We want a talking robot toy for children of 3 to 8, with a tablet for a face that lifts out and works on its own. It drives about the house, answers speech, keeps clear of furniture, notices someone in front of it and feels a stroke on the back of its head. Head and arms can be posed and stay put. Plan on 20,000 a year. Our own lines and toolroom should make most of it; ordinary electronics and hardware we buy. Total cost has to stay under €70, tablet included, and I'd sooner lose a clever feature than go over that.

For the carton, keep it within 550 mm high, 340 wide and 300 deep with arms down and head upright, and under 2.7 kg. The screen should be at least 8 inches. It should do 0.15 m/s or more on hard floors and short carpet, climb a 5 degree ramp, and stand on an 8 degree slope facing any way, in any pose. Kids will shove it along by hand, and that mustn't break the drive. The head should tip back at least 15 degrees for a child standing over it. The tablet should come out one-handed with less than 25 N, but not drop out when the robot is carried upside down.

Please use the protected lithium pack we already buy: 7.4 V, 3,200 mAh, 68 x 37 x 19 mm. Budget 8 W in play and three hours on a charge. Charging is from our 12 V, 1 A adapter with the 3.5 x 1.35 plug, and should top up the tablet too. It's white and orange, with nothing on the surface that can chip off in a mouth. It has to pass EN 71-1 and EN IEC 62115.

# The design

**What the floor and the child ask of it**

I size the loads at the 2.7 kg limit, 26.5 N. On a 5 degree ramp with 5% rolling drag, each of two driven wheels of 90 mm needs 26.5 × (0.087 + 0.05) × 0.045 / 2 = 0.08 N m. On an 8 degree side slope one wheel carries about 15 N. The screen puts much of the weight high up, so tipping matters more than strength. I put the centre of mass about 214 mm up.

**Three points on the floor**

Four fixed wheels with skid steering would be steady, but they must scrub sideways to turn. With a grip of 0.6 and a 175 mm wheelbase that takes 0.6 × 26.5 × 0.0875 = 1.4 N m, or about 0.4 N m at each side's wheels on a 150 mm track. Two small motors don't give that.

So two driven balls of 90 mm stand 150 mm apart, 44 mm ahead of the torso's axis. A caster under a third ball swivels 125 mm behind that axis. The centre of mass lies about 42 mm behind the axle, so the robot tips forward at atan(42/214) = 11 degrees. With nothing in front, 21.6 × 42 / 391 = 2.3 N at the back of the head would start it at the estimated 2.2 kg, and a stroke could put the robot on a child.

So the chassis has a skid moulded on its bow, which reaches 80 mm ahead of the axle, 10 mm off the floor. Over that reach a 5 degree ramp rises 80 × 0.087 = 7 mm, which leaves 3 mm for tyres that sink into short carpet. The robot leans atan(10/80) = 7 degrees before the skid lands. Its centre of mass then lies 122 × cos 7° - 214 × sin 7° = 95 mm behind the skid's edge, and tipping it further takes 21.6 × 95 / 391 = 5.2 N. More reach would help, but the skid already takes 26 of the 31 mm of depth to spare.

**A drive that can be pushed**

Each wheel has a brushed 130-size motor. Three 4:1 stages and one of 3.5:1 give 224:1. At 0.7 mN m and 66% efficiency the wheel gets 0.10 N m, against 0.08 needed. Without the last stage it would get about 0.03. At 10,000 rpm the robot does 10,000 / 224 × π × 0.09 / 60 = 0.21 m/s. The driver's current limit caps the torque at 0.2 N m.

The output gear is free on the axle. A 21 N spring holds it against a toothed dog that slips at about 0.3 N m, so a shove turns the clutch and spares the gear teeth. The axle runs in two bronze bushes. With 15 N at the ball's centre, its most stressed section, the 5 mm clip groove, sees about 45 MPa, before notch effect and knocks, which have to be worked out. It is 23MnB4 steel, cold headed, hardened, and ground only where it runs; at 40,000 a year that wastes less metal than turning.

Gears are moulded in acetal and nylon. Every mesh but first to second gear pairs the two. One compound gear serves twice in each train, and both sides share the same gearbox.

**Head and arms that stay where they are put**

Motors for neck and shoulders would add three drives and their electronics. The cost limit rules them out, so these joints hold by friction.

A neck hinge at the top of the dome would close the gap between the head's rounded rear edge and the dome by about 5 mm in a 20 degree tilt, and nip fingers. I put the pivot at the dome's centre, 186 mm up, so the head keeps its distance from the dome. The neck turns on an M5 bolt between two 2 mm steel brackets. Tilted back, head and tablet (about 8.5 N) pull with 8.5 × 0.07 = 0.6 N m. A spring presses two rubber washers with about 125 N, for about 1.1 N m, and follows the rubber as it creeps. A shutter on the neck closes the dome's opening from inside.

Each arm turns on an acetal spigot with a greased O-ring, giving 0.2 N m against the arm's own 0.03. It swings from 30 degrees back to 120 forward.

**A face that lifts out**

The 211 x 118 mm screen sits in a tablet of 260 x 160 x 12 mm, which sets the head's 281 mm width. Magnets would hold it, but one that breaks loose is a swallowing hazard. A turning latch needs a second hand. Four acetal leaf catches click into the tablet's long sides instead and let go at about 20 N in all, four times the tablet's 5 N weight. A finger notch under the screen starts the pull. Spring pins charge the tablet while it is seated.

**Shells and colour**

Paint can chip, so each colour is its own moulding: a white torso in two halves, an orange belly panel let into the front one, and white tyres over orange balls. At 20,000 a year injection moulding suits all plastic pieces. The torso and head shells are ABS with walls of 2 to 2.2 mm and draft toward their partings. The tablet's case is PC-ABS. Tyres and back keys are TPE. The neck brackets are stamped, springs are coiled, and rubber and foam are die-cut.

**Power, senses and leads**

The pack lies low in the chassis behind a door with two captive screws. The adapter feeds an 8.4 V, 0.56 A charger and a separate 5 V, 1 A dock supply: 9.7 W before converter losses, of its 12. The tablet therefore charges with the robot switched off and never drains the pack.

Infrared pairs look ahead and behind, a motion sensor sits behind the chest lens, and a copper foil in the head's rear shell feels the stroke. There are no wheel encoders; the controller reads the motors' back voltage, which also keeps cost down.

The battery, head, chest and rear looms have plugs of different sizes. The two motors' plugs are alike, and must not be swapped. A comb in the rear shell grips the three torso looms. The head's loom runs up inside the hollow neck. The arms carry no wires.

**Putting it together and opening it again**

1. Build each gearbox with its clutch, slide on the wheel's inner half and clip it, cement on the outer half and stretch the tyre over both.
2. Clip the caster into the chassis, then screw on the tail cover, both drives and the body board.
3. Fit chest light, arms and belly panel to the front shell, and head, speaker and sockets to the rear one; join them with eight screws.
4. Plug in the looms, lower the torso 2 mm forward of its seat, slide it back onto four hooks, and drive four screws from below. Then plug in the pack, close its door and click in the tablet.

For service the torso lifts 100 mm with every plug in. A wheel's clip is sealed inside its ball, so a worn drive is replaced complete.

**Check against the brief**

- Height, width, depth: met, at 500, 301 and 295 mm with arms down, within 550, 340 and 300.
- Mass: estimated at 2.2 kg; to be weighed.
- Screen: met, 9.4 inches against 8.
- Tablet on its own: met by calculation, 3.7 × 4 / (1.5 + 2 + 0.7) = 3.5 h from a new cell, against three.
- Speed: met by calculation on hard floors, 0.21 m/s against 0.15; carpet is to be tested.
- 5 degree ramp: met by calculation, 0.10 N m against 0.08.
- 8 degree slope, any pose: the worst case, head and arms back with the caster swung inward, is estimated to tip at about 10 degrees; to be tested. The drives have no brake, so each motor's own friction must hold 26.5 × sin 8° × 0.045 / 2 / 224 = 0.4 mN m. Whether it creeps downhill is to be tested too; if it does, a brake is needed.
- Pushing by hand: the clutch slips at about 0.3 N m; to be tested.
- Head tilt: met, 20 degrees against 15. How well neck and arms hold as the rubber ages is to be tested.
- Tablet release: about 20 N by calculation; to be tested, also upside down. One-handed is missed: 21.6 × 42 / 311 = 2.9 N at the notch tips the robot onto its skid, and 21.6 × 95 / 311 = 6.6 N tips it over, where the catches need 20. A button through the head's back must let one hand squeeze the tablet out against the rim, and lie sunk so that carrying the robot by its head doesn't press it; its place and depth have to be worked out for a child's hand.
- Three hours at 8 W: just missed at a steady 8 W. 7.4 × 3.2 / 8 = 2.96 h with a new pack, and less as it ages. So the controller holds the mean draw to 7 W by dimming the chest light and resting the drives. That gives 7.4 × 3.2 / 7 = 3.4 h with a new pack, and three hours until it has lost 11% of its charge; how soon it does has to be measured. The buyer has yet to be asked if 7 W will do.
- Pack and adapter: both fit, and the adapter tops up the tablet too. Its 12 W suffice only if diode and converters reach 9.7 / 12 = 81% together, which has to be worked out.
- Speech, obstacles, people in front and strokes: microphone and sensors are fitted; their response is to be tested.
- Colour: met, no paint.
- Nothing to chip off: not shown. The head's label and the cradle's foam pads are only stuck on; a moulded mark and captive pads must replace them.
- EN 71-1 and EN IEC 62115: to be tested.
- Own manufacture: 52 designs are drawn to be made; whether the buyer's lines can take them has to be asked.
- €70: not costed. It has to be priced before release, and a feature cut if it comes to more. Hand-posed joints, brushed motors without encoders, the headed axle and parts shared between sides serve it.

Weak spots: a push of about 2.3 N at the back of the head rocks the robot onto its skid, and about 5.2 N still tips it over. Whether that is enough for a child's stroke is to be tested; if not, ballast must go low in the tail, for which 2.7 - 2.2 = 0.5 kg are left. Only the closed, greased gearbox keeps dirt from the gears.

**The tablet still needs a second hand, and the head has stuck-on parts**

The model below still lacks the button in the head's back, the moulded mark and the captive pads, and that holds up its release.

design.py (build123d, millimetres) builds the pieces and their assembly, and ends with product, the parts list, where each made piece names the folder of its shop programs. Its other words: bodies: what moves as one, the first standing still; joins: how the copies of a body hold; joints: a tree, each at 0 in the pose drawn; stops: copies that meet at the end of a range; couples: gears, screws, belts and cables; followers: pushed along until they touch; rolls: how it runs on the floor; springs: their two ends; cables: drawn only; order: each copy with the way it comes from, and how far; show: about six seconds of the product at work; along: threaded on before the wire is fixed; bends: pressed aside as the other moves; yearly: how many are made in a year; spec: the ratings, loads, sizes and flows of such a product; drives: what moves each axis. Part 1 of 4:

FILE: design.py
"""Talking toy robot with a removable tablet for a face, two driven ball wheels, a tail caster, and a neck and arms that are posed by hand."""

import math
from functools import cache

from build123d import *


# Mouldings
WALL = 2.2
THIN_WALL = 2.0  # gearbox, wheels and small covers
RIB, THIN_RIB = 1.3, 1.0
DRAFT = 1.0  # degrees
RIB_DRAFT = 0.6  # degrees, on ribs, bosses and bores
LAP, LAP_T, PLAY = 2.5, 1.0, 0.15  # lap joint between shells: height, thickness, clearance
FAR, BOSS_REACH = 150, 40  # beyond any wall

# Tapping screws 2.9, 2.2 and 1.7 in bosses
SCREW, PILOT, CLEAR, BOSS, WELL, TUBE, SEAT = 2.9, 2.4, 3.2, 6.2, 6.4, 9.6, 2.0  # a tube's well ends in a seat for the head
PILOT_DEPTH = 11  # where it doesn't run to a wall
SMALL_SCREW, SMALL_PILOT, SMALL_CLEAR, SMALL_BOSS, SMALL_WELL, SMALL_TUBE = 2.2, 1.8, 2.5, 4.6, 4.8, 7.4
TINY_SCREW, TINY_PILOT, TINY_CLEAR, TINY_BOSS = 1.7, 1.4, 2, 4  # in the tablet's main board

# Torso: a barrel under a dome. Heights are above the floor.
TORSO_R = 97
DOME_CENTRE = 186
DOME_SEAM = 236
BELLY_SEAM = 48
RIM_SLOPE = 20  # degrees, the conical seat between torso and chassis
BED = 2.0  # wall behind the belly panel
BED_LAP = 1.5  # degrees by which it runs on behind the white skin
PANEL_EDGE = [(40, 42), (62, 42), (85, 42.2), (103, 42.9), (122, 44.4), (140, 46.8), (158, 49.8), (177, 54), (195, 61), (205, 68), (214, 78)]  # height, degrees from the front
GATE_PAD = 10  # a flat on the panel's lower edge
PANEL_GAP = 0.12  # degrees
PANEL_SCREWS = [(28, 72, 84), (52, 205, 70)]  # across, height, depth of the boss's end
PANEL_BOSS, PANEL_CORING = 4.4, 0.5  # slim, and cored so far into the wall, so that the gloss doesn't sink
BED_WINDOW = (80, 96, 211, 15)  # width, from, to, corner
OPENING_W, OPENING_FRONT, OPENING_CORNER = 55, 26, 3  # the neck's opening in the dome
OPENING_REAR = 64  # at either end 12 stay free of neck and head
TORSO_SCREWS = [(86, 105), (86, 138), (86, 171), (57, 250)]  # across, height
TORSO_MEET = 22  # the rear tubes reach this far into the front shell
TORSO_LAPS = [(64, 176), (243, 271)]  # heights between which the shells lap
LUG_R, LUG_ANGLES, LUG_H = 86, (42, 76), 11  # screws from the chassis, degrees from the back
HOOK_HEIGHT, HOOK_H, HOOK_BITE, HOOK_RAMP = 54, 5, 1.7, 22  # the chassis' four hooks in the front shell's bed
HOOK_SLIDE = (2, 0.75)  # the torso comes down so far ahead and above its seat, and slides back onto them

# Rear shell
PORT_PANEL = (52, 34, 117, 92)  # width, height, its middle's height, depth of its face
SWITCH_AT, SWITCH_CUT = (-10, 109), (13.7, 8.6)  # rocker switch 15 x 10.5
JACK_AT, JACK_HOLE, JACK_FLATS = (12, 109), 8.2, 7.5  # barrel socket 3.5 x 1.35
SENSOR_HEIGHT, SENSOR_WINDOW, SENSOR_PITCH, SENSOR_STAND = 126, (8, 7), 30, 8
SPEAKER_TAGS = (-12.4, -4.3)  # from its middle and its front
SENSOR_BOARD, SENSOR_CELL, SENSOR_SOCKET_Y = (38, 22), 6.5, 9.5
SWITCH_TAB, SWITCH_REACH, SWITCH_PIVOT, SWITCH_TILT = 5, 16.5, 0.75, 11
JACK_TAG, JACK_NECK, JACK_REACH = 2.6, 12, 17
SPEAKER_HEIGHT, SPEAKER_SEAT, SPEAKER_PITCH = 168, 84, 52
SPEAKER_D, SPEAKER_OPEN, SPEAKER_RIM_H, SPEAKER_H, SPEAKER_CUP = 40, 35, 1.2, 5.5, 17  # loudspeaker 40 x 5.5
GRILLE_SLOT, GRILLE_PITCH, GRILLE_LENGTHS = 2.2, 4.4, (16, 25, 29, 30, 29, 25, 16)
COMB_W, COMB_HEIGHT, COMB_Y, COMB_SLOT = 76, 99, 62, 2.5  # the comb that grips the head, rear and chest looms' leads to the body board
COMB_GRIP = 1.15  # the width of its slots, which bite the leads' insulation

# Chest light; depths are from the torso's axis
CHEST_HEIGHT = 182
BEZEL_D, RING_D, LENS_D, LENS_CENTRE_D, FACETS = 48, 36, 29, 18, 12
BEZEL_FRONT, BEZEL_DISH, RING_FRONT, LENS_FRONT = 98.5, 0.6, 96.5, 99
CHEST_SEAT, CHEST_PITCH, CHEST_FLANGE = 80, 62, 2  # the board's face, its screws, the flanges' width and thickness
CHEST_BOARD_D, CHEST_EAR = 52, 10
RING_ROOF, RING_SKIRT, RING_PRISM = 2.8, (20, 21.6), 20  # prisms of so many degrees turn the infrared beams 12 degrees to each side
HOOD_X, HOOD_Y, HOOD, HOOD_BORE = 3.2, 15.7, (13.6, 7), 3.2  # tubes over 3 mm emitters and receivers, which look through the light ring
HOOD_CHAMBER, HOOD_STEP = (4.9, 4.7), 6.5
HOOD_H = RING_FRONT - CHEST_SEAT - RING_ROOF
LENS_WALL, LENS_SKIN = 1.3, 0.9  # the face is thin, to pass a body's warmth
LENSLET_R, LENSLET_RISE = 7.8, 0.7  # each facet is a lens that focuses at 18, on the motion sensor
BOARD_T = 1.6

# Arms; sizes are from the shoulder ball's centre, X outward
SHOULDER_X, SHOULDER_HEIGHT = 115, 207
SHOULDER_R, SHOULDER_GAP = 35.5, 1.0
SHOULDER_FLAT = 30  # the ball's hidden side
CAP_BASE = 26.5
CAP_NECK, CAP_GROOVE, CAP_FLANGE = 38, 2.85, 42
SHOULDER_RANGE = (-30, 120)  # forward is positive
FOREARM = [(-10, 3, 18.5), (-28, 3, 18.5), (-46, 3, 18.5), (-64, 3.1, 18.5), (-80, 3.5, 18.2), (-93, 4.1, 17.7)]  # height, middle, half width
HAND = (-97, 4.3, 17.6, 26.5)  # its rounded end: height, middle, half width, length
FOREARM_DEPTH = 1.2  # times its width
CLAW_X, CLAW_W, CLAW_ROOT = -1.5, 5, -88
THUMB_X, THUMB_TIP, THUMB_ROUND = -8, -112.5, (11, 22)
ARM_SCREWS, ARM_MEET, ARM_SOCKET = [(6, 12), (3, -42), (8, -74)], 8, 1.5
SPIGOT_D, SPIGOT_BORE, SPIGOT_COLLAR, SPIGOT_SQUARE = 20, 12, 25, 17
SPIGOT_PLAY = 0.3
BEARING_RIBS = [(-48, 1.8), (-36, 2.6)]  # place and thickness of the two ribs that carry the spigot; the belly panel hides their roots
BEARING_X = SHOULDER_X + sum(x for x, _ in BEARING_RIBS) / 2
BEARING_SPAN, CLAMP_SCREW, CLAMP_DEPTH = 20.5, 24, 15  # the ribs' ends and the clamp's screws, above and below the axis
KEY_RIBS = (-10, -4.5)  # the ribs in the arm that take the square
STOP_REACH, STOP_T, STOP_BACK = 18.3, 4.5, 4  # the spigot's fan: radius, thickness, and how far its flanks lie beside the axis
STOP_WEB, STOP_WEB_T = 16, 3  # the clamp's webs that it meets, above and below the axis; they bear 40 N at the claw
STOP_FAN = 180 - (SHOULDER_RANGE[1] - SHOULDER_RANGE[0])
O_RING = (16, 2.5)  # squeezed 14% and greased: 0.2 N m against the arm's own 0.03

# Neck. It turns about the dome's centre, so that no gap between head and dome closes.
NECK_W = 50
NECK_DEPTH, NECK_WALL, NECK_L, NECK_LEAN = 24, 2.4, 121, 5  # upright, it leans back so many degrees
NECK_TILT = 20
SHUTTER_R, SHUTTER_W, SHUTTER_ENDS = TORSO_R - WALL - 0.5, 64, (-39, 46)  # closes the dome's opening from inside; degrees back from upright
SHUTTER_STOPS, SHUTTER_STOP_R, SHUTTER_STOP_ARC = (5, 12), 86, 15  # the gussets that its ends meet: number and pitch, inner radius, degrees long
NECK_SCREWS = (15, 297)  # across, height
NECK_BOLT, NECK_BOLT_L = 5.3, 80  # M5
NECK_WINDOW, NECK_WINDOW_Z = (18, 10), 25  # the head's loom passes with its plugs on
NECK_PAD, NECK_STRUT, NECK_STRUT_TOP = 3.6, 5.4, 11  # wall at the bolt; place and top of the two struts that take its squeeze
NECK_RIB_T = 1.6  # the head's ribs on the neck
FRICTION_D, FRICTION_BORE, FRICTION_T, FRICTION_GAP, FRICTION_SEAT = 19, 9, 2, 1.8, 23.2  # rubber washer, free and squeezed, and the floor of its pocket
NECK_SPRING_D, NECK_SPRING_WIRE, NECK_SPRING_COILS, NECK_SPRING_FREE, NECK_SPRING_L = 10, 1.6, 4, 17.5, 13  # 126 N give 1.1 N m against the head's own 0.6
BRACKET_T, BRACKET_BEND, BRACKET_ROOT, BRACKET_DEPTH, BRACKET_EYE = 2, 2, 8, 72, 11
BRACKET_H, BRACKET_FOOT, BRACKET_SCREW, BRACKET_PILOT = 46, 17, (11, 17), 2.5
BRACKET_X = FRICTION_SEAT + FRICTION_GAP

# Head; sizes are from its centre on the seam, Z toward each shell's face
HEAD_HEIGHT = 391
HEAD_Y = 9  # its seam lies behind the torso's axis, which sets the tablet's weight over it
HEAD_W, HEAD_H, HEAD_ARCH, HEAD_CORNER = 281, 218, 305, 50
HEAD_FRONT, HEAD_EDGE = 25, 7  # depth and edge radius
HEAD_REAR, HEAD_CROWN = 26, 22  # depth and edge radius
CRADLE_FLOOR, CRADLE_GAP = 13, 0.4
NOTCH_W, NOTCH_H, NOTCH_DEPTH = 27, 6, 8
BADGE, BADGE_HEIGHT = (22, 10, 0.3), 93  # the seat of a label
HEAD_SCREWS = [(-112, -56), (112, -56), (-112, 56), (112, 56), (0, 66)]
HEAD_GUSSET = (50, 12)  # length across a tube, and depth
CRADLE_RIBS = (70, 36)
PAD_D, PAD_T, PAD_GAP, PAD_AT = 16, 1.5, 1.0, (95, 50)  # soft foam, free and squeezed by 1.5 N
CATCH_X, CATCH_W, CATCH_T, CATCH_ROOT, CATCH_SCREW = 48, 12, 1.5, 4, 88
CATCH_HEIGHT, CATCH_BITE = 5, 0.9  # the pocket's middle above the tablet's back, and the barb's depth in it
CATCH_RAMP, CATCH_PRELOAD = 50, 0.25  # the four let go at about 20 N, and draw the tablet onto its pads
CATCH_BARB = CRADLE_FLOOR + PAD_GAP + CATCH_HEIGHT - CATCH_PRELOAD - CATCH_ROOT
DOCK_AT, DOCK, DOCK_PINS, DOCK_PITCH, DOCK_PLAY = (50, -60), (14, 5), 4, 2.54, 0.5  # charging contacts
DOCK_STROKE = 1.4  # of the spring pins; they are drawn as the seated tablet holds them, half-way in
HEAD_BOARD, HEAD_BOARD_AT, HEAD_BOARD_SCREWS, HEAD_BOARD_STAND = (80, 28), (27, -54), (14, 62), 5
DOCK_FREE = HEAD_BOARD_STAND + WALL + PAD_GAP + DOCK_STROKE / 2
TOUCH_SPRING, TOUCH_SPRING_AT = (8, 0.5), (26, -45)  # diameter and wire; it presses on the foil with 1 N
FOIL, FOIL_CORNER, FOIL_Y = (80, 80, 0.1), 8, -10  # touch electrode
TOUCH_SPRING_L = HEAD_REAR + CRADLE_FLOOR - 2 * WALL - HEAD_BOARD_STAND - BOARD_T - FOIL[2]

# Tablet; Z runs from its back to its face
TABLET_W, TABLET_H, TABLET_CORNER = 260, 160, 34
TABLET_RIM = 5
TABLET_T, TABLET_FLOOR, TABLET_STEP, BEAD_T = 12, 1.8, 2.8, 3.4  # the case is narrower behind its bead
FACE_T, FACE_TOP = 1.8, 11.8
SCREEN = (211, 118)
CAMERA_Y, CAMERA_D = 71.5, 4
CAMERA = (6, 4)  # width and height of the module
SLOT_X, SLOT = -116, (2.2, 27)
BUTTON_X, BUTTON_D = 116, 15
LCD = (214, 128, 3)
TABLET_SCREWS = [(116, 48), (22, 69.5)]
TABLET_WELL, TABLET_MEET = 2.1, 3.5
MAIN_BOARD, MAIN_BOARD_X, MAIN_BOARD_SCREW, MAIN_BOARD_SEAT = (60, 146, 1), 66, 69.5, 6.3
USB_X, USB, USB_RELIEF = 84, (7.6, 2.6), (12, 0.7)  # micro-USB B, and room for its plug's grip
MIC, MIC_Y, EARPIECE, EARPIECE_Y = (4, 1.5), -10.5, (11, 18, 3.5), 4.5  # microphone and loudspeaker behind the slot
AERIAL, AERIAL_X, SHIELD, SHIELD_X = (36, 7, 0.3), -60, (40, 90, 2), 72
RIBBON_SOCKET, RIBBON_SOCKETS = (5, 2), [(10, 28), (56, 12)]  # depth and height; place and width
KEY, KEY_TRAVEL, KEY_GAP, KEY_TONGUE = (5.2, 0.8, 1.5), 0.25, 0.15, (26, 14)  # tactile switch: width, body and height; it stands on a tongue of the main board
BUTTON_FLANGE, BUTTON_PIP = (16.6, 0.8), 3
BACK_KEYS, BACK_KEY_AT, BACK_KEY_PITCH, BACK_KEY_D, BACK_KEY_SHEET = 3, (68, 56), 12, 6, 0.8  # power, louder and softer, in the back
UNDER_FACE, UNDER_LCD, UNDER_BOARD = FACE_TOP - FACE_T, FACE_TOP - FACE_T - LCD[2], MAIN_BOARD_SEAT - MAIN_BOARD[2]
CELL, CELL_X = (105, 90, 3.7), -35
LCD_LEDGES = [(-72, 62, 56, RIB), (-14, 62, 20, RIB), (20, 62, 20, RIB), (102, 33, RIB, 44)]  # x, y, length and width of ribs under the display's rim, above and below the middle
CELL_FENCE = [(CELL_X, 46.5, 100, RIB), (CELL_X, -46.5, 100, RIB), (-89, 0, RIB, 84), (19, 12, RIB, 60), (-103, 18, RIB, 74)]  # round the cell and beside it, with gaps for the leads

# Wheels: orange balls with a white tyre
WHEEL_R, WHEEL_X, WHEEL_Y, WHEEL_GAP = 45, 75, -44, 2.2
TYRE_HALF = 32
TYRE_T, TYRE_GRIP = 2, 0.3  # the depth of its seat, and how much smaller in radius its bore is moulded; stretched on, it leaves 1.9 to the arch
WHEEL_FLAT, HUB_D, HUB_L, HUB_RIBS = 39, 10, 42, 6  # the hub reaches past the ball's centre
HUB_LAND, HUB_PLAY, HUB_SQUARE = 10, 0.1, 4  # a round land at the flat, and a square one over the tread

# Gearbox; Z runs outward along the axle from the lid's inner face, Y up
GEARBOX_X, GEARBOX_ROOM, GEARBOX_W, GEARBOX_RISE = 4.7, 26.5, 43, 64
PINION_TEETH, WHEEL_TEETH, OUTPUT_TEETH = 12, 48, 42
MODULE, OUTPUT_MODULE, SHIFT, ADDENDUM, BACKLASH = 0.6, 0.8, 0.25, 0.9, 0.1
STAGE = MODULE * (PINION_TEETH + WHEEL_TEETH) / 2
LAST_STAGE = OUTPUT_MODULE * (PINION_TEETH + OUTPUT_TEETH) / 2
RATIO = (WHEEL_TEETH / PINION_TEETH) ** 3 * OUTPUT_TEETH / PINION_TEETH
COMPOUND, THIRD, GEAR_WEB = (4.8, 3), (8, 3.5), 1.8  # widths of pinion and wheel, and the wheel's web
GEAR_PINS = [(LAST_STAGE, 4.5, sum(THIRD)), (LAST_STAGE + STAGE, 12, sum(COMPOUND)), (LAST_STAGE + 2 * STAGE, 16, sum(COMPOUND))]  # height, start and length of each gear
PIN_D, PIN_L, PIN_Z, PIN_BOSS, GEAR_BORE, END_PLAY, PIN_END_PLAY = 2, 26, 1, 4.8, 2.2, 0.2, 0.5
MOTOR_Y = LAST_STAGE + 3 * STAGE
MOTOR_D, MOTOR_FLATS, MOTOR_L, MOTOR_BOSS, MOTOR_SHAFT, MOTOR_SHAFT_L, MOTOR_TAG = 20.1, 15.1, 25, 6.1, 2, 9, 6.6  # size 130
MOTOR_POST, MOTOR_BAR_W, PINION_Z, PINION_W = 11.1, 10.6, 20, 6
LID_SCREWS = [(18.3, 12), (18.3, 66)]
FOOT_X, FOOT_Y, FOOT_T, FOOT_L, FOOT_HOLES = 27, -6, 3, 25, (5, 21)
FOOT_DOWEL, DOWEL_D = 13, 3.1
LID_PAD, LID_PAD_Y = (10, 7), 74  # here the two gearboxes lean on each other under the robot's weight
CASE_BUSH, LID_BUSH, BUSH_FLANGE = (6, 10, 6, 14), (5, 9, 5, 13), 2  # bore, outside, length, flange
AXLE_PLAY, PIN_PLAY, PRESS, PINION_PRESS = 0.05, 0.04, 0.08, 0.06
CLUTCH_FACE, CLUTCH_R, CLUTCH_TEETH, CLUTCH_TOOTH = 6, (8, 12), 8, 1.0
OUTPUT_W, OUTPUT_WEB, OUTPUT_HUB = 4.5, 2.6, (8.6, 7.5)
COLLAR_D, COLLAR_Z, DOG_SEAT = 8, (2.25, 3.25), 6.2  # the axle's collar, which takes the spring's force from the dog, and the knurled seat beside it
CLIP_Z, CLIP = 23.5, (5, 11, 0.7)  # DIN 6799 size 5: groove, outside, thickness
AXLE_GROOVE, AXLE_HUB = (CLIP_Z - 0.05, CLIP_Z + CLIP[2]), WHEEL_X - WHEEL_FLAT - GEARBOX_X
AXLE_END_D, AXLE_CONE, AXLE_TIP, WHEEL_CLIP = 5, 1.8, 3.5, (3.2, 7, 0.6)  # DIN 6799 size 3.2
AXLE_SQUARE, WHEEL_GROOVE = AXLE_HUB + HUB_L - HUB_LAND - 2 * PLAY, [AXLE_HUB + HUB_L + z for z in (0, WHEEL_CLIP[2] + 0.05)]
CLUTCH_WASHER = (6.4, 12, 1.6)  # ISO 7089 M6
SPRING_D, SPRING_WIRE, SPRING_COILS, SPRING_FREE = 11, 1.0, 4, 21.5  # 21 N, which slips at 0.3 N m
SPRING_L = CLIP_Z - CLUTCH_WASHER[2] - CLUTCH_FACE - OUTPUT_WEB

# Chassis
BELLY_BOTTOM, BELLY_FLAT_R, BELLY_ROUND = 19, 55, 36
SKID, SKID_Y, SKID_CORNER = (60, 44, 10), -103, 20  # width, length and height off the floor; it catches the robot when a push tips it forward
PACK, PACK_Y = (68, 37, 19), 16  # two 18650 cells
BAY_PLAY, DOOR_LEDGE, DOOR_SCREW, DOOR_EAR = 0.6, 3, 42, 10
DOOR_SCREW_L, DOOR_SCREW_WAIST, DOOR_CLIP = 16, 10, (2.3, 6, 0.6)  # captive by a DIN 6799 size 2.3 on the waist
BAY_ROOF = BELLY_BOTTOM + WALL + PACK[2] + PAD_GAP
BAY_HATCH, BAY_PADS = 34, (26.5, -26.5)  # the opening through which finger and thumb unplug the pack; the pads' places
BODY_BOARD, BODY_BOARD_AT, BODY_BOARD_HEIGHT, BODY_BOARD_SCREWS = (112, 58), (6, 5), 57, (30, 16)
BODY_BOARD_FRONT = 76  # its width between the wheels
GUARD_R, GUARD_X, GUARD_TOP, GUARD_REACH = WHEEL_R + WHEEL_GAP + 0.8, 33.5, 80, 91.5  # the walls round the wheels
TAIL_Y, TAIL_BOTTOM, TAIL_SCREW, TAIL_MEET = 125, 13, 17, 64  # a third ball that houses the caster, far enough back to carry the tilted head on a slope
CASTER_WELL, CASTER_ROOF, CASTER_SOCKET = 52, 39, 69  # a long socket, so that the stem doesn't bind; stem and washer are greased with silicone grease
CASTER_D, CASTER_W, CASTER_TRAIL, CASTER_PIN = 28, 12, 6, (3, 18)
FORK_UNDER, FORK_T, FORK_W, STEM_D, STEM_HEAD = 31, 2.6, 11, 5, (8, 1.5)
FORK_CHAMFER = 1.2  # leaves a narrow thrust land, which turns lightly under the washer
STEM_CLIP, WASHER_5 = (4, 9, 0.7), (5.3, 10, 1)  # DIN 6799 size 4, ISO 7089 M5
STEM_GROOVE = [CASTER_SOCKET - FORK_UNDER + z for z in (0.45, STEM_CLIP[2] + 0.5)]

# JST XH connectors. Each loom has a plug of its own size, but for the two motors'; its leads are listed from pin 1 on.
XH_PITCH, XH_DEPTH, XH_HEIGHT, XH_PLUG = 2.5, 5.75, 7, 9.8
PIN_COUNTS = {2: "Two", 3: "Three", 4: "Four", 5: "Five", 7: "Seven", 10: "Ten"}
LEADS = {"battery": ["PACK", "THERMISTOR", "GND"], "left motor": ["LEFT_B", "LEFT_A"], "right motor": ["RIGHT_A", "RIGHT_B"],
         "head": ["DOCK", "GND", "+3V3", "TOUCH", "GND"], "chest": ["+5V", "LIGHT_RETURN", "IR_RETURN", "MOTION", "ECHO_L", "ECHO_R", "GND"],
         "rear": ["VCHG", "GND", "SPEAKER_A", "GND", "ECHO_REAR", "IR_RETURN", "+5V", "SPEAKER_B", "VBAT", "VSW"], "sensor": ["+5V", "IR_RETURN", "ECHO_REAR", "GND"]}
BODY_SOCKETS = {"battery": ("J1", 0, 0), "right motor": ("J5", -14.5, -19.5), "left motor": ("J4", 14.5, -19.5),
                "head": ("J9", -23, 29), "rear": ("J2", 0, 29), "chest": ("J7", 27, 29)}  # reference, x, y; the battery's lies underneath
LOOMS = ("head", "rear", "chest")  # these run through the comb
CHEST_SOCKET_Y = -9
LEAD, FINE_LEAD, RIBBON = 1.4, 0.8, 0.3  # diameters of the wiring
SLACK_Y, SLACK_HEIGHTS = -3, (75, 86)  # the looms' fold over the board: the torso lifts 100 with all plugs in, and the fold is too short to reach a tyre

CENTRED_ON_TOP = (Align.CENTER, Align.CENTER, Align.MIN)


def slope(degrees):
    return math.tan(math.radians(degrees))


def both(places):
    """Each place and its mirror image across X."""
    return [(side * x, *rest) for x, *rest in places for side in (1, -1)]


def four(places):
    """Each place in all four quarters."""
    return [(x, side * y) for x, y in both(places) for side in (1, -1)]


class Post(BasePartObject):
    """A boss, pin or hole along Z: d across at z0, and wider by the draft toward z1."""

    def __init__(self, d, z0, z1, draft=RIB_DRAFT, mode=Mode.ADD):
        high, plane = abs(z1 - z0), Plane((0, 0, z0), x_dir=(1, 0, 0), z_dir=(0, 0, z1 - z0))
        super().__init__(Solid.make_cone(d / 2, d / 2 + high * slope(draft), high, plane) if draft else Solid.make_cylinder(d / 2, high, plane), mode=mode)


class Slab(BasePartObject):
    """A rib, pad or pocket along Z: w x h with round corners at z0, and larger by the draft toward z1."""

    def __init__(self, w, h, z0, z1, corner=0, draft=RIB_DRAFT, mode=Mode.ADD):
        ends = []
        for z, more in ((z0, 0), (z1, abs(z1 - z0) * slope(draft))):
            face = Face.make_rect(w + 2 * more, h + 2 * more, Plane.XY.offset(z))
            ends.append((face.fillet_2d(corner + more, face.vertices()) if corner else face).outer_wire())
        super().__init__(Solid.make_loft(ends, ruled=True), mode=mode)


class Turned(BasePartObject):
    """A closed outline of (radius, z) turned about Z."""

    def __init__(self, *outline, mode=Mode.ADD):
        super().__init__(Solid.revolve(Face(Wire.make_polygon([(r, 0, z) for r, z in outline])), 360, Axis.Z), mode=mode)


def screw_bosses(places, end, inside, boss=BOSS, pilot=PILOT, root=None):
    """Bosses that stand from a shell's wall down to z = end, their pilots cored to the wall."""
    root = end + BOSS_REACH if root is None else root
    with BuildPart() as bosses:
        with Locations(*places):
            Post(boss, end, root)
            Post(pilot, end, root, -RIB_DRAFT, mode=Mode.SUBTRACT)
        if inside:
            add(inside, mode=Mode.INTERSECT)
    return bosses.part


def screw_tubes(places, end, inside, tube=TUBE):
    """Tubes that stand from a shell's wall down to z = end; screw_wells hollows them."""
    with BuildPart() as tubes:
        with Locations(*places):
            Post(tube, end, FAR)
        add(inside, mode=Mode.INTERSECT)
    return tubes.part


def screw_wells(places, end, well=WELL, clear=CLEAR):
    with BuildPart() as wells:
        with Locations(*places):
            Post(well, end + SEAT, FAR)
            Post(clear, end - 1, end + SEAT + 1, 0)
    return wells.part


def lanes(name):
    """Where each lead of a loom lies across the robot, from its plug on the body board to the comb."""
    pins = len(LEADS[name])
    return [BODY_SOCKETS[name][1] + (pin - (pins - 1) / 2) * XH_PITCH for pin in range(pins)]


# ---- Torso. X across, Y the height above the floor, Z from the parting toward each shell's face.

@cache
def barrel(inset):
    r, foot = TORSO_R - inset, BELLY_SEAM - 5
    with BuildPart() as body:
        with BuildSketch(Plane((0, 0, 0), x_dir=(0, 0, -1), z_dir=(1, 0, 0))):
            with BuildLine():
                Polyline((0, DOME_CENTRE + r), (0, foot), (r, foot), (r, DOME_CENTRE))
                RadiusArc((r, DOME_CENTRE), (0, DOME_CENTRE + r), -r)
            make_face()
        revolve(axis=Axis.Y)
    return body.part


@cache
def rim_seat():
    """All that lies under the torso's lower rim, about Z."""
    rise = 5 * slope(RIM_SLOPE)
    with BuildPart() as seat:
        Turned((0, 0), (TORSO_R + 5, 0), (TORSO_R + 5, BELLY_SEAM - rise), (TORSO_R - 5, BELLY_SEAM + rise), (0, BELLY_SEAM + rise))
    return seat.part


@cache
def panel_zone(more):
    """The wedge of space that holds the belly panel, wider by so many degrees; its edges are square to the skin."""
    sections = []
    for height, angle in PANEL_EDGE:
        s, c = math.sin(math.radians(angle + more)), math.cos(math.radians(angle + more))
        side = [(70 * s, 70 * c), (120 * s, 120 * c), (120 * s, 125)]
        sections.append(Wire.make_polygon([(x, height, z) for x, z in side + [(-x, z) for x, z in side[::-1]]]))
    seam = math.degrees(math.asin((DOME_SEAM - DOME_CENTRE) / TORSO_R)) + more
    with BuildPart() as zone:
        add(Solid.make_loft(sections))
        with Locations((0, PANEL_EDGE[-1][0] - 2, -5)):
            Box(2 * FAR, 40, FAR, align=(Align.CENTER, Align.MIN, Align.MIN))
        with Locations(Rot(-90, 0, 0) * Rot(0, 0, 90)):
            Turned((0, DOME_CENTRE), (300, DOME_CENTRE + 300 * slope(seam)), (0, DOME_CENTRE + 300 * slope(seam)), mode=Mode.SUBTRACT)
    return zone.part


@cache
def panel_recess():
    return panel_zone(PANEL_GAP) - barrel(WALL)


@cache
def sockets_and_arches(front=True):
    """Room for the shoulder balls, and for the wheels or the tail."""
    with BuildPart() as room:
        with Locations(*[Location((x, SHOULDER_HEIGHT, 0), (0, math.copysign(90, x), 0)) for x in (SHOULDER_X, -SHOULDER_X)]):
            r = SHOULDER_R + SHOULDER_GAP
            add(Solid.make_sphere(r, angle1=-math.degrees(math.asin((SHOULDER_FLAT + SHOULDER_GAP) / r))))
        with Locations(*[Location(at, (90, 0, -90)) for at in (both([(WHEEL_X, WHEEL_R, -WHEEL_Y)]) if front else [(0, WHEEL_R, TAIL_Y)])]):
            Sphere(WHEEL_R + (WHEEL_GAP if front else 2 * PLAY))
    return room.part


def torso_lap(outer, inner, z0, z1, more=0):
    with BuildPart() as lap:
        with BuildSketch(Plane.XY.offset(z0)):
            SlotCenterToCenter(2 * DOME_CENTRE, 2 * (TORSO_R - outer), rotation=90)
            SlotCenterToCenter(2 * DOME_CENTRE, 2 * (TORSO_R - inner), rotation=90, mode=Mode.SUBTRACT)
            with BuildSketch(mode=Mode.INTERSECT):
                for low, high in TORSO_LAPS:
                    with Locations((0, (low + high) / 2)):
                        Rectangle(2 * FAR, high - low + 2 * more)
        extrude(amount=z1 - z0)
    return lap.part


def half_seats(depth):
    """Two ribs with half a seat each for a shoulder's spigot, about the middle between them."""
    with BuildPart() as ribs:
        for x, thick in BEARING_RIBS:
            with Locations((SHOULDER_X + x - BEARING_X, 0)):
                Slab(thick, 2 * BEARING_SPAN, 0, depth)
        with Locations(Plane.YZ):
            Cylinder((SPIGOT_D + SPIGOT_PLAY) / 2, 2 * FAR, mode=Mode.SUBTRACT)
    return ribs.part


def shoulder_bearings():
    """The front shell's half of each bearing, boxed by two webs that clear the spigot's fan."""
    (inner, _), (outer, _) = BEARING_RIBS
    with BuildPart() as bearings:
        with Locations(*[Location((side * BEARING_X, SHOULDER_HEIGHT, 0), (0, 0, 90 - 90 * side)) for side in (1, -1)]):
            add(half_seats(FAR))
            with GridLocations(0, 2 * BEARING_SPAN - RIB, 1, 2):
                Slab(outer - inner, RIB, 0, FAR)
        add(barrel(WALL / 2), mode=Mode.INTERSECT)
    return bearings.part


def clamp_screws():
    return both([(BEARING_X, SHOULDER_HEIGHT + up) for up in (CLAMP_SCREW, -CLAMP_SCREW)])


def bracket_screws():
    return both([(BRACKET_X + BRACKET_SCREW[0], DOME_CENTRE + up) for up in (BRACKET_SCREW[1], -BRACKET_SCREW[1])])


def shutter_stops(angle):
    """Gussets in the dome whose upper edges meet the shutter's end, so many degrees from upright toward the shell's face."""
    (count, pitch), on_ray = SHUTTER_STOPS, lambda r, turn: (DOME_CENTRE + r * math.cos(math.radians(turn)), r * math.sin(math.radians(turn)))
    tip = on_ray(SHUTTER_STOP_R, angle)
    with BuildPart() as stops:
        with Locations((0, DOME_CENTRE)):
            with GridLocations(pitch, 0, count, 1):
                Slab(THIN_RIB, 2 * TORSO_R, tip[1] - 1, FAR)
        with BuildSketch(Plane.YZ):
            Polygon(tip, on_ray(TORSO_R + 2, angle), on_ray(TORSO_R + 2, angle + SHUTTER_STOP_ARC), align=None)
        extrude(amount=SHUTTER_W, both=True, mode=Mode.INTERSECT)
        add(barrel(WALL / 2), mode=Mode.INTERSECT)
    return stops.part


def neck_opening(depth):
    with BuildPart() as opening:
        with BuildSketch(Plane((0, DOME_SEAM, 0), x_dir=(-1, 0, 0), z_dir=(0, 1, 0))) as outline:
            Trapezoid(OPENING_W, depth, 90 - RIB_DRAFT, align=(Align.CENTER, Align.MIN))
            fillet(outline.vertices().group_by(Axis.Y)[-1], OPENING_CORNER)
        extrude(amount=TORSO_R)
    return opening.part


def hook_lines():
    """Across the robot, the chassis' four long ribs, which end in the hooks."""
    return [side * (GEARBOX_X + z) for z in FOOT_HOLES for side in (1, -1)]


def hook_ring(play, reach):
    """The hooks' noses all round Z. Their underside rises toward the tip, and draws the front shell down."""
    root, low, high = TORSO_R - WALL - BED - 2 * PLAY, HOOK_HEIGHT - play / 10, HOOK_HEIGHT + HOOK_H + play
    with BuildPart() as noses:
        Turned((0, low), (root, low), (root + reach, low + reach * slope(HOOK_RAMP)), (root + reach, high), (0, high))
    return noses.part


def hook_windows():
    with BuildPart() as windows:
        with Locations(*[(x, HOOK_HEIGHT) for x in hook_lines()]):
            Slab(RIB + 1.4, 4 * HOOK_H, FAR, TORSO_R / 2)
        with Locations(Rot(-90, 0, 0) * Rot(0, 0, 90)):
            add(hook_ring(1, BED + 1), mode=Mode.INTERSECT)
    return windows.part


def torso_half(room):
    with BuildPart() as half:
        add(barrel(0))
        add(room, mode=Mode.SUBTRACT)
        split(bisect_by=Plane.XY)
        with Locations(Rot(-90, 0, 0) * Rot(0, 0, 90)):
            add(rim_seat(), mode=Mode.SUBTRACT)
    return half.part


def bed_window(more=0):
    wide, low, high, corner = BED_WINDOW
    with BuildPart() as window:
        with Locations((0, (low + high) / 2)):
            Slab(wide + 2 * more, high - low + 2 * more, 75, FAR, corner + more, DRAFT)
    return window.part


def make_torso_front():
    bed = panel_zone(BED_LAP) - barrel(WALL + BED)
    with BuildPart() as shell:
        add(torso_half(barrel(WALL) - bed))
        add(torso_lap(WALL - LAP_T, WALL - 0.05, -LAP, 0.5))
        add(shoulder_bearings())
        add(screw_tubes(clamp_screws(), 0, barrel(WALL / 2)))
        add(screw_wells(clamp_screws(), 0), mode=Mode.SUBTRACT)
        add(shutter_stops(-SHUTTER_ENDS[0]))
        add(screw_bosses(both(TORSO_SCREWS), TORSO_MEET, barrel(WALL / 2)))
        for x, y, end in PANEL_SCREWS:  # cups that take the belly panel's bosses
            add(screw_tubes(both([(x, y)]), end - SEAT, barrel(WALL / 2), SMALL_TUBE))
            add(screw_wells(both([(x, y)]), end - SEAT, PANEL_BOSS + 0.3, SMALL_CLEAR), mode=Mode.SUBTRACT)
        add(panel_recess(), mode=Mode.SUBTRACT)
        add(bed_window(), mode=Mode.SUBTRACT)
        add(hook_windows(), mode=Mode.SUBTRACT)
        add(sockets_and_arches(), mode=Mode.SUBTRACT)
        add(neck_opening(OPENING_FRONT), mode=Mode.SUBTRACT)
    return shell.part


def make_belly_panel():
    with BuildPart() as panel:
        add(torso_half(barrel(WALL)))
        add(panel_zone(0), mode=Mode.INTERSECT)
        with BuildPart():
            with Locations((0, BELLY_SEAM + 1)):
                Slab(GATE_PAD, 2, TORSO_R - 2 * WALL, TORSO_R, draft=0)
            add(barrel(0) - barrel(WALL), mode=Mode.INTERSECT)
        add(sockets_and_arches(), mode=Mode.SUBTRACT)
        for x, y, end in [*PANEL_SCREWS, (CHEST_PITCH / 2, CHEST_HEIGHT, CHEST_SEAT)]:
            add(screw_bosses(both([(x, y)]), end, barrel(WALL / 2), PANEL_BOSS, SMALL_PILOT))
            with BuildPart(mode=Mode.SUBTRACT):
                with Locations(*both([(x, y)])):
                    Post(SMALL_PILOT, end, end + BOSS_REACH, -RIB_DRAFT)
                add(barrel(WALL - PANEL_CORING), mode=Mode.INTERSECT)
        with BuildPart():  # collar round the chest light
            with Locations((0, CHEST_HEIGHT)):
                Post(BEZEL_D + 3.6, CHEST_SEAT + CHEST_FLANGE, FAR)
            add(barrel(WALL / 2), mode=Mode.INTERSECT)
        with Locations((0, CHEST_HEIGHT)):
            Post(BEZEL_D + 0.6, CHEST_SEAT + CHEST_FLANGE, FAR, -RIB_DRAFT, mode=Mode.SUBTRACT)
    return panel.part


def lug_places():
    """Where the chassis is screwed to the rear shell: across, and back from the axis."""
    return both([(LUG_R * math.sin(math.radians(a)), LUG_R * math.cos(math.radians(a))) for a in LUG_ANGLES])


def port_recess(more=0):
    wide, high, height, face = PORT_PANEL
    with BuildPart() as recess:
        with Locations((0, height)):
            Slab(wide + 2 * more, high + 2 * more, face - more, FAR, 5 + more, 3)
    return recess.part


def make_torso_rear():
    panel = PORT_PANEL[3] - THIN_WALL
    with BuildPart() as shell:
        add(torso_half(barrel(WALL) - port_recess(THIN_WALL)))
        add(port_recess(), mode=Mode.SUBTRACT)
        add(shutter_stops(SHUTTER_ENDS[1] + NECK_TILT))
        add(screw_tubes(bracket_screws(), BRACKET_DEPTH, barrel(WALL / 2)))
        add(screw_wells(bracket_screws(), BRACKET_DEPTH), mode=Mode.SUBTRACT)
        with BuildPart():  # the comb; it grows from the step under the ports' recess
            with Locations((0, COMB_HEIGHT)):
                Slab(COMB_W, THIN_RIB, COMB_Y - COMB_SLOT, FAR)
            with Locations(*[(-x, COMB_HEIGHT) for name in LOOMS for x in lanes(name)]):
                Slab(COMB_GRIP, 3 * RIB, COMB_Y + LEAD / 2, COMB_Y - COMB_SLOT, mode=Mode.SUBTRACT)
            add(barrel(WALL / 2), mode=Mode.INTERSECT)
            add(port_recess(THIN_WALL / 2), mode=Mode.SUBTRACT)
        add(torso_lap(WALL - LAP_T - PLAY, WALL + 0.3, -1, LAP + 0.2, 0.5), mode=Mode.SUBTRACT)
        add(screw_tubes(both(TORSO_SCREWS), -TORSO_MEET, barrel(WALL / 2)))
        add(screw_wells(both(TORSO_SCREWS), -TORSO_MEET), mode=Mode.SUBTRACT)
        with BuildPart():  # upright lugs for the chassis, each on a web
            with Locations(*[Plane((x, BELLY_SEAM, z), x_dir=(x, 0, z), z_dir=(0, 1, 0)) for x, z in lug_places()]):
                Post(BOSS, 0, LUG_H)
                with Locations((8, 0)):
                    Slab(12, 2, 2, LUG_H)
                Post(PILOT, 0, LUG_H, -RIB_DRAFT, mode=Mode.SUBTRACT)
            add(barrel(WALL / 2), mode=Mode.INTERSECT)
        with BuildPart():  # the loudspeaker's seat, with a rim that centres it
            with Locations((0, SPEAKER_HEIGHT)):
                Post(SPEAKER_D + 3, SPEAKER_SEAT - SPEAKER_RIM_H + 0.2, SPEAKER_SEAT + 1.5)
                Post(SPEAKER_D + 3, SPEAKER_SEAT + 1, FAR)
                Post(SPEAKER_D + 0.3, SPEAKER_SEAT, 0, mode=Mode.SUBTRACT)
                Post(SPEAKER_D - 2.5, SPEAKER_SEAT, FAR, -RIB_DRAFT, mode=Mode.SUBTRACT)
            add(barrel(WALL / 2), mode=Mode.INTERSECT)
        add(screw_bosses(both([(SPEAKER_PITCH / 2, SPEAKER_HEIGHT)]), SPEAKER_SEAT - SPEAKER_RIM_H, barrel(WALL / 2)))
        for row, length in enumerate(GRILLE_LENGTHS):
            with Locations((0, SPEAKER_HEIGHT + (row - len(GRILLE_LENGTHS) // 2) * GRILLE_PITCH)):
                Slab(length, GRILLE_SLOT, TORSO_R + 1, SPEAKER_SEAT + 5, 1, mode=Mode.SUBTRACT)
        add(screw_bosses(both([(SENSOR_PITCH / 2, SENSOR_HEIGHT)]), panel - SENSOR_STAND, None, SMALL_BOSS, SMALL_PILOT, panel))
        with Locations((0, SENSOR_HEIGHT)):  # keeps the emitter's light from the receiver
            Slab(RIB, 2 * SENSOR_WINDOW[1], panel - SENSOR_STAND, panel)
        with BuildSketch(Plane.XY.offset(panel)):
            with Locations(JACK_AT):
                Circle(JACK_HOLE / 2)
                Rectangle(JACK_HOLE + 1, JACK_FLATS, mode=Mode.INTERSECT)
            with Locations(SWITCH_AT):
                Rectangle(*SWITCH_CUT)
            with Locations(*both([(SENSOR_CELL, SENSOR_HEIGHT)])):
                RectangleRounded(SENSOR_WINDOW[0] + 2 * PLAY, SENSOR_WINDOW[1] + 2 * PLAY, 2)
        extrude(amount=THIN_WALL, mode=Mode.SUBTRACT)
        add(sockets_and_arches(False), mode=Mode.SUBTRACT)
        add(neck_opening(OPENING_REAR), mode=Mode.SUBTRACT)
    return shell.part


def make_shoulder_clamp():
    """The rear half of a shoulder's bearing, X outward; the ends of its two webs are the arm's stops."""
    (inner, _), (outer, _) = BEARING_RIBS
    floor = CLAMP_DEPTH - THIN_WALL
    with BuildPart() as clamp:
        add(half_seats(CLAMP_DEPTH))
        Slab(outer - inner, 2 * BEARING_SPAN, floor, CLAMP_DEPTH)
        with GridLocations(0, 2 * STOP_WEB, 1, 2):
            Slab(outer - inner, STOP_WEB_T, STOP_BACK, CLAMP_DEPTH)
        with GridLocations(0, STOP_WEB + CLAMP_SCREW, 1, 2):  # ribs from the webs to the bosses
            Slab(THIN_WALL, CLAMP_SCREW - STOP_WEB, STOP_BACK + 1, CLAMP_DEPTH)
        with GridLocations(0, 2 * CLAMP_SCREW, 1, 2):
            Post(BOSS, 0, CLAMP_DEPTH)
            Post(PILOT, 0, CLAMP_DEPTH, -RIB_DRAFT, mode=Mode.SUBTRACT)
    return clamp.part


def make_speaker_ring():
    with BuildPart() as ring:
        with BuildSketch():
            Circle(SPEAKER_D / 2 + 1.5)
            SlotCenterToCenter(SPEAKER_PITCH, BOSS + 2)
            Circle(SPEAKER_OPEN / 2, mode=Mode.SUBTRACT)
            with GridLocations(SPEAKER_PITCH, 0, 2, 1):
                Circle(CLEAR / 2, mode=Mode.SUBTRACT)
        extrude(amount=SEAT)
    return ring.part


def make_sensor_window():
    """A dark cup that passes infrared, over the emitter or the receiver; the board clamps its skirt."""
    wide, high = SENSOR_WINDOW
    with BuildPart() as window:
        Slab(wide + 3, high + 3, SENSOR_STAND, 0, 2.5)
        Slab(wide, high, SENSOR_STAND, SENSOR_STAND + THIN_WALL, 1.9, -DRAFT)
        Slab(wide - 2, high - 2, SENSOR_STAND + 0.6, 0, 0.8, DRAFT, mode=Mode.SUBTRACT)
    return window.part


# ---- Chest light: three cups that nest on the board, Z from the board's face. The lens is the motion sensor's; the infrared pairs look through the clear ring.

def make_chest_bezel():
    r, top, lip = BEZEL_D / 2, BEZEL_FRONT - CHEST_SEAT, RING_FRONT - CHEST_SEAT - 1.5
    lean = top * slope(RIB_DRAFT)
    with BuildPart() as bezel:
        Turned((r - 1.8 + lean, 0), (r + CHEST_FLANGE, 0), (r + CHEST_FLANGE, CHEST_FLANGE), (r + lean, CHEST_FLANGE), (r, top), (RING_D / 2 + 0.8, top - BEZEL_DISH),
               (RING_D / 2 + PLAY, lip), (RING_D / 2 + 2, lip), (RING_D / 2 + 2.2, top - 2 - BEZEL_DISH), (r - 1.8, top - 2))
        rims = bezel.edges().filter_by(GeomType.CIRCLE).group_by(Axis.Z)
        fillet(rims[-1] + rims[-2], 1.2)
    return bezel.part


def make_light_ring():
    top, r, (inside, outside), bore = RING_FRONT - CHEST_SEAT, RING_D / 2, RING_SKIRT, HOOD_BORE + 0.2
    with BuildPart() as ring:
        Turned((inside + 0.2, 0), (outside, 0), (outside - 0.2, top - 1.5), (r, top - 1.5), (r, top), (LENS_D / 2 + PLAY, top), (LENS_D / 2 + PLAY, HOOD_H), (inside, HOOD_H))
        fillet(ring.edges().group_by(Axis.Z)[-1], 0.4)
        with Locations(*four([(HOOD[0] / 2 + 2 * PLAY + THIN_RIB / 2, HOOD_Y + 1.5)])):  # keys beside the hoods
            Slab(THIN_RIB, 3, HOOD_H / 2, HOOD_H)
        with BuildSketch(*[Plane.XZ.offset(y) for y in (HOOD_Y, -HOOD_Y)]):  # a prism over each tube
            Polygon((HOOD_X - bore / 2, HOOD_H), (HOOD_X + bore / 2, HOOD_H), (HOOD_X - bore / 2, HOOD_H + bore * slope(RING_PRISM)), align=None)
            mirror(about=Plane.YZ)
        extrude(amount=bore / 2, both=True, mode=Mode.SUBTRACT)
    return ring.part


def lens_radius():
    rise = LENS_FRONT - RING_FRONT
    return ((LENS_D / 2) ** 2 + rise ** 2) / (2 * rise)


def lens_ball(inset):
    """The ball of which the lens's face is a part."""
    with BuildPart() as ball:
        with Locations((0, 0, LENS_FRONT - CHEST_SEAT - lens_radius())):
            Sphere(lens_radius() - inset)
    return ball.part


def make_chest_lens():
    # The fine Fresnel rings behind the middle facet are not drawn
    r, top, wall, ball = LENS_D / 2, LENS_FRONT - CHEST_SEAT, LENS_WALL, lens_radius()
    middle, reach = (LENS_CENTRE_D + LENS_D) / 4 - 0.3, ball + LENSLET_RISE - LENSLET_R
    with BuildPart() as lens:
        Turned((r + 0.4, 0), (r + 1.7, 0), (r + 1.5, HOOD_H), (r, HOOD_H), (r - 0.05, top + 1), (0, top + 1), (0, HOOD_H - wall), (r + 0.2, HOOD_H - wall))
        add(lens_ball(0), mode=Mode.INTERSECT)
        with BuildPart():  # the ring of cushion-shaped facets
            with PolarLocations(middle * reach / ball, FACETS, 180 / FACETS):
                with Locations((0, 0, top - ball + reach * math.sqrt(1 - (middle / ball) ** 2))):
                    Sphere(LENSLET_R, rotation=(0, 90, 0))
            Turned((LENS_CENTRE_D / 2 - 0.1, HOOD_H), (r - 0.2, HOOD_H), (r - 0.3, top + 1), (LENS_CENTRE_D / 2, top + 1), mode=Mode.INTERSECT)
        with BuildPart(mode=Mode.SUBTRACT):
            Post(LENS_D - 2 * wall, top, 0, DRAFT)
            add(lens_ball(LENS_SKIN), mode=Mode.INTERSECT)
        with GridLocations(0, 2 * HOOD_Y, 1, 2):  # notches that straddle the hoods
            Slab(HOOD[0] + PLAY, HOOD[1] + PLAY, HOOD_H, 0, mode=Mode.SUBTRACT)
    return lens.part


def make_sensor_hood():
    """Two black tubes from the board up to the light ring: one hood over the emitters, one over the receivers."""
    with BuildPart() as hood:
        Slab(*HOOD, 0, HOOD_H, 1.2, -RIB_DRAFT)
        with GridLocations(2 * HOOD_X, 0, 2, 1):
            Slab(*HOOD_CHAMBER, HOOD_STEP, 0, 0.2, mode=Mode.SUBTRACT)
            Post(HOOD_BORE, HOOD_H, HOOD_STEP, mode=Mode.SUBTRACT)
    return hood.part


# ---- Arms. X outward from the shoulder ball's centre, Y up, Z from the parting toward each half's face.

def spheroid(across, r):
    """Half-axis across along X, and radius r about it."""
    with BuildPart() as body:
        with BuildSketch(Plane.XZ):
            Ellipse(across, r)
            split(bisect_by=Plane.XZ, keep=Keep.TOP)
        revolve(axis=Axis.X)
    return body.part


@cache
def arm_body(inset):
    palm, middle, wide, long = HAND
    rows = [(y, x, half - inset, half * FOREARM_DEPTH - inset) for y, x, half in FOREARM]
    for turn in map(math.radians, (20, 38, 54, 68, 79, 86)):
        full = math.cos(turn) ** 0.85
        rows.append((palm - (long - inset) * math.sin(turn), middle + math.sin(turn), (wide - inset) * full, (wide * FOREARM_DEPTH - inset) * full))
    forearm = Solid.make_loft([Wire([Edge.make_ellipse(deep, half, Plane((x, y, 0), x_dir=(0, 0, -1), z_dir=(0, 1, 0)))]) for y, x, half, deep in rows])
    across, r = THUMB_ROUND
    with BuildPart() as past_thumb:
        with Locations((CLAW_X, THUMB_TIP + r)):
            Box(40, 50, 80, align=(Align.MAX, Align.MAX, Align.CENTER))
        with Locations((THUMB_X, THUMB_TIP + r)):
            add(spheroid(across - inset, r - inset), mode=Mode.SUBTRACT)
    with BuildPart() as arm:
        with Locations(Rot(0, 90, 0)):
            Sphere(SHOULDER_R - inset)
        with Locations(((CAP_BASE - PLAY - SHOULDER_FLAT) / 2, 0)):
            Slab(CAP_BASE - PLAY + SHOULDER_FLAT - 2 * inset + 20 * slope(RIB_DRAFT), 100, -10, 50, draft=-RIB_DRAFT, mode=Mode.INTERSECT)
        add(forearm)
        with Locations((CLAW_X, CLAW_ROOT - 30)):
            Slab(CLAW_W + 2 * inset, 60 + 2 * inset, -5, 40, CLAW_W / 2 - 0.2 + inset, mode=Mode.SUBTRACT)
        add(past_thumb.part, mode=Mode.SUBTRACT)
    return arm.part

@cache
def arm_half(screwed):
    """The rear half, with the screws' wells, or the front half, with their bosses."""
    along_x = Plane.YZ
    with BuildPart() as half:
        add(arm_body(0))
        add(arm_body(WALL), mode=Mode.SUBTRACT)
        split(bisect_by=Plane.XY)
        with BuildPart():  # the ribs that key the spigot, and tie the ball to the forearm
            with Locations(*[(x, 0) for x in KEY_RIBS]):
                Slab(RIB, 92, 0, 40)
            Slab(2 * SHOULDER_R, SPIGOT_SQUARE + 0.1, SPIGOT_SQUARE / 2 + 0.05, -1, mode=Mode.SUBTRACT)
            add(arm_body(WALL / 2), mode=Mode.INTERSECT)
        with BuildPart():  # a web across the forearm at each of its screws
            with Locations(*ARM_SCREWS[1:]):
                Slab(60, RIB, 0 if screwed else ARM_MEET + ARM_SOCKET + 0.5, 40)
                Post(BOSS - 1, 0, 40, 0, mode=Mode.SUBTRACT)
            add(arm_body(WALL / 2), mode=Mode.INTERSECT)
        with Locations(along_x):
            Post(SPIGOT_D + 0.1, -SHOULDER_R, -SHOULDER_FLAT + 4, 0, mode=Mode.SUBTRACT)
            Post(CAP_NECK + 2 * PLAY, CAP_BASE - 4, SHOULDER_R, 0, mode=Mode.SUBTRACT)
        if screwed:
            add(screw_tubes(ARM_SCREWS, -ARM_MEET - ARM_SOCKET, arm_body(WALL / 2)))
            add(screw_wells(ARM_SCREWS, -ARM_MEET), mode=Mode.SUBTRACT)
            with Locations(*ARM_SCREWS):  # sockets that centre the other half's bosses
                Post(BOSS + PLAY, -ARM_MEET, -ARM_MEET - ARM_SOCKET, 10, mode=Mode.SUBTRACT)
        else:
            add(screw_bosses(ARM_SCREWS, ARM_MEET, arm_body(WALL / 2)))
    return half.part


def make_left_arm_front():
    return arm_half(False)


def make_left_arm_rear():
    return mirror(arm_half(True), Plane.YZ)


def make_right_arm_front():
    return mirror(arm_half(False), Plane.YZ)


def make_right_arm_rear():
    return arm_half(True)


def make_shoulder_cap():
    """Z outward from the ball's centre; the arm's halves close round its neck."""
    under, bore = CAP_BASE - CAP_GROOVE, CAP_NECK / 2 - 1.8
    with BuildPart() as cap:
        Sphere(SHOULDER_R)
        split(bisect_by=Plane.XY.offset(CAP_BASE))
        Post(2 * math.sqrt(SHOULDER_R ** 2 - (CAP_BASE + 0.5) ** 2), 0, FAR, 0, mode=Mode.INTERSECT)
        Turned((0, CAP_BASE), (CAP_NECK / 2, CAP_BASE), (CAP_NECK / 2, under), (CAP_FLANGE / 2, under), (CAP_FLANGE / 2 - 0.3, under - 1.6), (0, under - 1.6))
        with BuildPart(mode=Mode.SUBTRACT):
            Post(2 * bore, CAP_BASE, FAR, -DRAFT)
            Post(2 * bore, CAP_BASE, 0, DRAFT)
            Sphere(SHOULDER_R - WALL, mode=Mode.INTERSECT)
    return cap.part


def make_shoulder_spigot():
    """Z outward from the ball's centre. Two collars ride on the inner rib, the O-ring in the outer; two flanges and the square lie in the arm."""
    (inner, inner_t), (outer, _) = BEARING_RIBS
    r, collar, (ring_bore, cord) = SPIGOT_D / 2, SPIGOT_COLLAR / 2, O_RING
    a, b, flange = inner - inner_t / 2 - 0.3, inner + inner_t / 2 + 0.3, -SHOULDER_FLAT + WALL + 0.3
    key, end = KEY_RIBS[0] - RIB / 2 - 0.35, KEY_RIBS[1] + 2
    waist, groove, lean = SPIGOT_SQUARE / 2, 0.62 * cord, 0.2
    flange_at = lambda z, inside, outside: [(inside, z), (collar, z + lean), (collar, z + 2 - lean), (outside, z + 2)]
    with BuildPart() as spigot:
        Turned((0, a - 2), *flange_at(a - 2, r, r), *flange_at(b, r, r),
               (r, outer - groove - lean), (ring_bore / 2, outer - groove), (ring_bore / 2, outer + groove), (r, outer + groove + lean),
               *flange_at(flange, r, waist), *flange_at(key - 2, waist, waist), (0, key))
        with BuildSketch(Plane.XY.offset(key - 1)):
            RectangleRounded(SPIGOT_SQUARE, SPIGOT_SQUARE, 1, rotation=45)
        extrude(amount=end - key + 1)
        with BuildPart():  # the fan whose flanks meet the stops; it thins toward them
            with Locations(*[Plane((0, 0, b + STOP_T / 2), x_dir=(0, 1, 0), z_dir=(side, 0, 0)) for side in (1, -1)]):
                Slab(FAR, STOP_T, 0, STOP_REACH, draft=-RIB_DRAFT)
            with BuildSketch():
                flank = [Vector(STOP_BACK, -along).rotate(Axis.Z, STOP_FAN / 2) for along in (2 * STOP_REACH, 0)]
                Polygon(*[(at.X, at.Y) for at in flank], *[(-at.X, at.Y) for at in flank[::-1]], align=None)
                Circle(STOP_REACH, mode=Mode.INTERSECT)
            extrude(amount=a, mode=Mode.INTERSECT)
        Post(SPIGOT_BORE, end, a - 2, mode=Mode.SUBTRACT)
    return spigot.part


# ---- Neck. Z along it from the pivot, Y to the rear.

def neck_cup(inset):
    """The neck under its shutter, and the core that runs on to its top: round at the pivot, and wider toward the top."""
    lean, top = math.radians(RIB_DRAFT), NECK_L + 1
    r = (NECK_DEPTH / 2 - inset - SHUTTER_R * math.tan(lean)) * math.cos(lean)
    foot, head = (r * math.cos(lean), -r * math.sin(lean)), (r / math.cos(lean) + top * math.tan(lean), top)
    with BuildPart() as body:
        with BuildSketch(Plane.YZ):
            with BuildLine():
                Polyline(foot, head, (-head[0], top), (-foot[0], foot[1]))
                ThreePointArc((-foot[0], foot[1]), (0, -r), foot)
            make_face()
        extrude(amount=NECK_W, both=True)
        Slab(NECK_W - 2 * inset - 2 * (SHUTTER_R + NECK_DEPTH) * math.tan(lean), NECK_W, -NECK_DEPTH, FAR, mode=Mode.INTERSECT)
    return body.part


def neck_face(height, side, inner=False):
    """How far from the head's seam the neck's front (side -1) or back (side 1) lies at that height."""
    foot = Vector(0, side * (NECK_DEPTH / 2 - inner * NECK_WALL), SHUTTER_R).rotate(Axis.X, -NECK_LEAN)
    return side * (foot.Y + (height - DOME_CENTRE - foot.Z) * slope(NECK_LEAN + side * (RIB_DRAFT if inner else -RIB_DRAFT)) - HEAD_Y)


def neck_hole(side):
    """How far along the neck the head's screws pass its front or its back."""
    return (NECK_SCREWS[1] - DOME_CENTRE) / math.cos(math.radians(NECK_LEAN)) + side * (NECK_DEPTH - NECK_WALL) / 2 * slope(NECK_LEAN)


def dome_ball(r):
    with BuildPart() as ball:
        Sphere(r, rotation=(0, 90, 180))
    return ball.part


def make_neck():
    middle, start = SHUTTER_R - THIN_WALL / 2, SHUTTER_R - NECK_DEPTH
    with BuildPart() as neck:
        with BuildSketch(Plane.YZ):  # the shutter
            Polygon((0, 0), *[tuple(Vector(0, 2 * TORSO_R).rotate(Axis.Z, NECK_LEAN - end))[:2] for end in SHUTTER_ENDS], align=None)
        extrude(amount=SHUTTER_W / 2, both=True)
        add(dome_ball(SHUTTER_R) - dome_ball(SHUTTER_R - THIN_WALL), mode=Mode.INTERSECT)
        add(neck_cup(0) & dome_ball(middle))
        with BuildPart():  # what shows above the dome
            Slab(*(size + 2 * NECK_DEPTH * slope(RIB_DRAFT) for size in (NECK_W, NECK_DEPTH)), start, NECK_L, draft=-RIB_DRAFT)
            add(dome_ball(middle), mode=Mode.SUBTRACT)
        add(neck_cup(NECK_WALL), mode=Mode.SUBTRACT)
        with BuildPart():  # thicker walls at the bolt, and a strut from one to the other on each side of it
            with GridLocations(2 * FRICTION_SEAT + 1, 0, 2, 1):
                Slab(2 * NECK_PAD - 1, NECK_DEPTH, NECK_STRUT_TOP, -NECK_DEPTH)
            with GridLocations(0, 2 * NECK_STRUT, 1, 2):
                Slab(NECK_W, RIB, NECK_STRUT_TOP, -NECK_DEPTH)
            add(neck_cup(NECK_WALL / 2), mode=Mode.INTERSECT)
        with Locations(*[Plane((0, 0, 0), z_dir=(side, 0, 0)) for side in (1, -1)]):
            Post(NECK_BOLT, 0, NECK_W, 0, mode=Mode.SUBTRACT)
            Post(FRICTION_D, FRICTION_SEAT, NECK_W, mode=Mode.SUBTRACT)  # pockets that hold the friction washers
        for side, d in ((1, TUBE + 0.9), (-1, CLEAR + 0.3)):  # the head's tubes pass the back wall and clamp the front one
            with Locations(*[Plane((x, 0, neck_hole(side)), z_dir=(0, side, 0)) for x in (NECK_SCREWS[0], -NECK_SCREWS[0])]):
                Post(d, 0, NECK_DEPTH, 0, mode=Mode.SUBTRACT)
        with Locations(Plane((0, 0, NECK_WINDOW_Z), x_dir=(1, 0, 0), z_dir=(0, 1, 0))):
            Slab(*NECK_WINDOW, 0, NECK_DEPTH, 3, 0, mode=Mode.SUBTRACT)
    return neck.part


def ear_tangent():
    """Where the ear's upper edge runs into its eye: along Z from the bracket's foot, and up from the pivot."""
    eye = Vector(BRACKET_DEPTH, 0)
    away = Vector(BRACKET_ROOT, BRACKET_H / 2) - eye
    return eye + away.normalized().rotate(Axis.Z, -math.degrees(math.acos(BRACKET_EYE / away.length))) * BRACKET_EYE
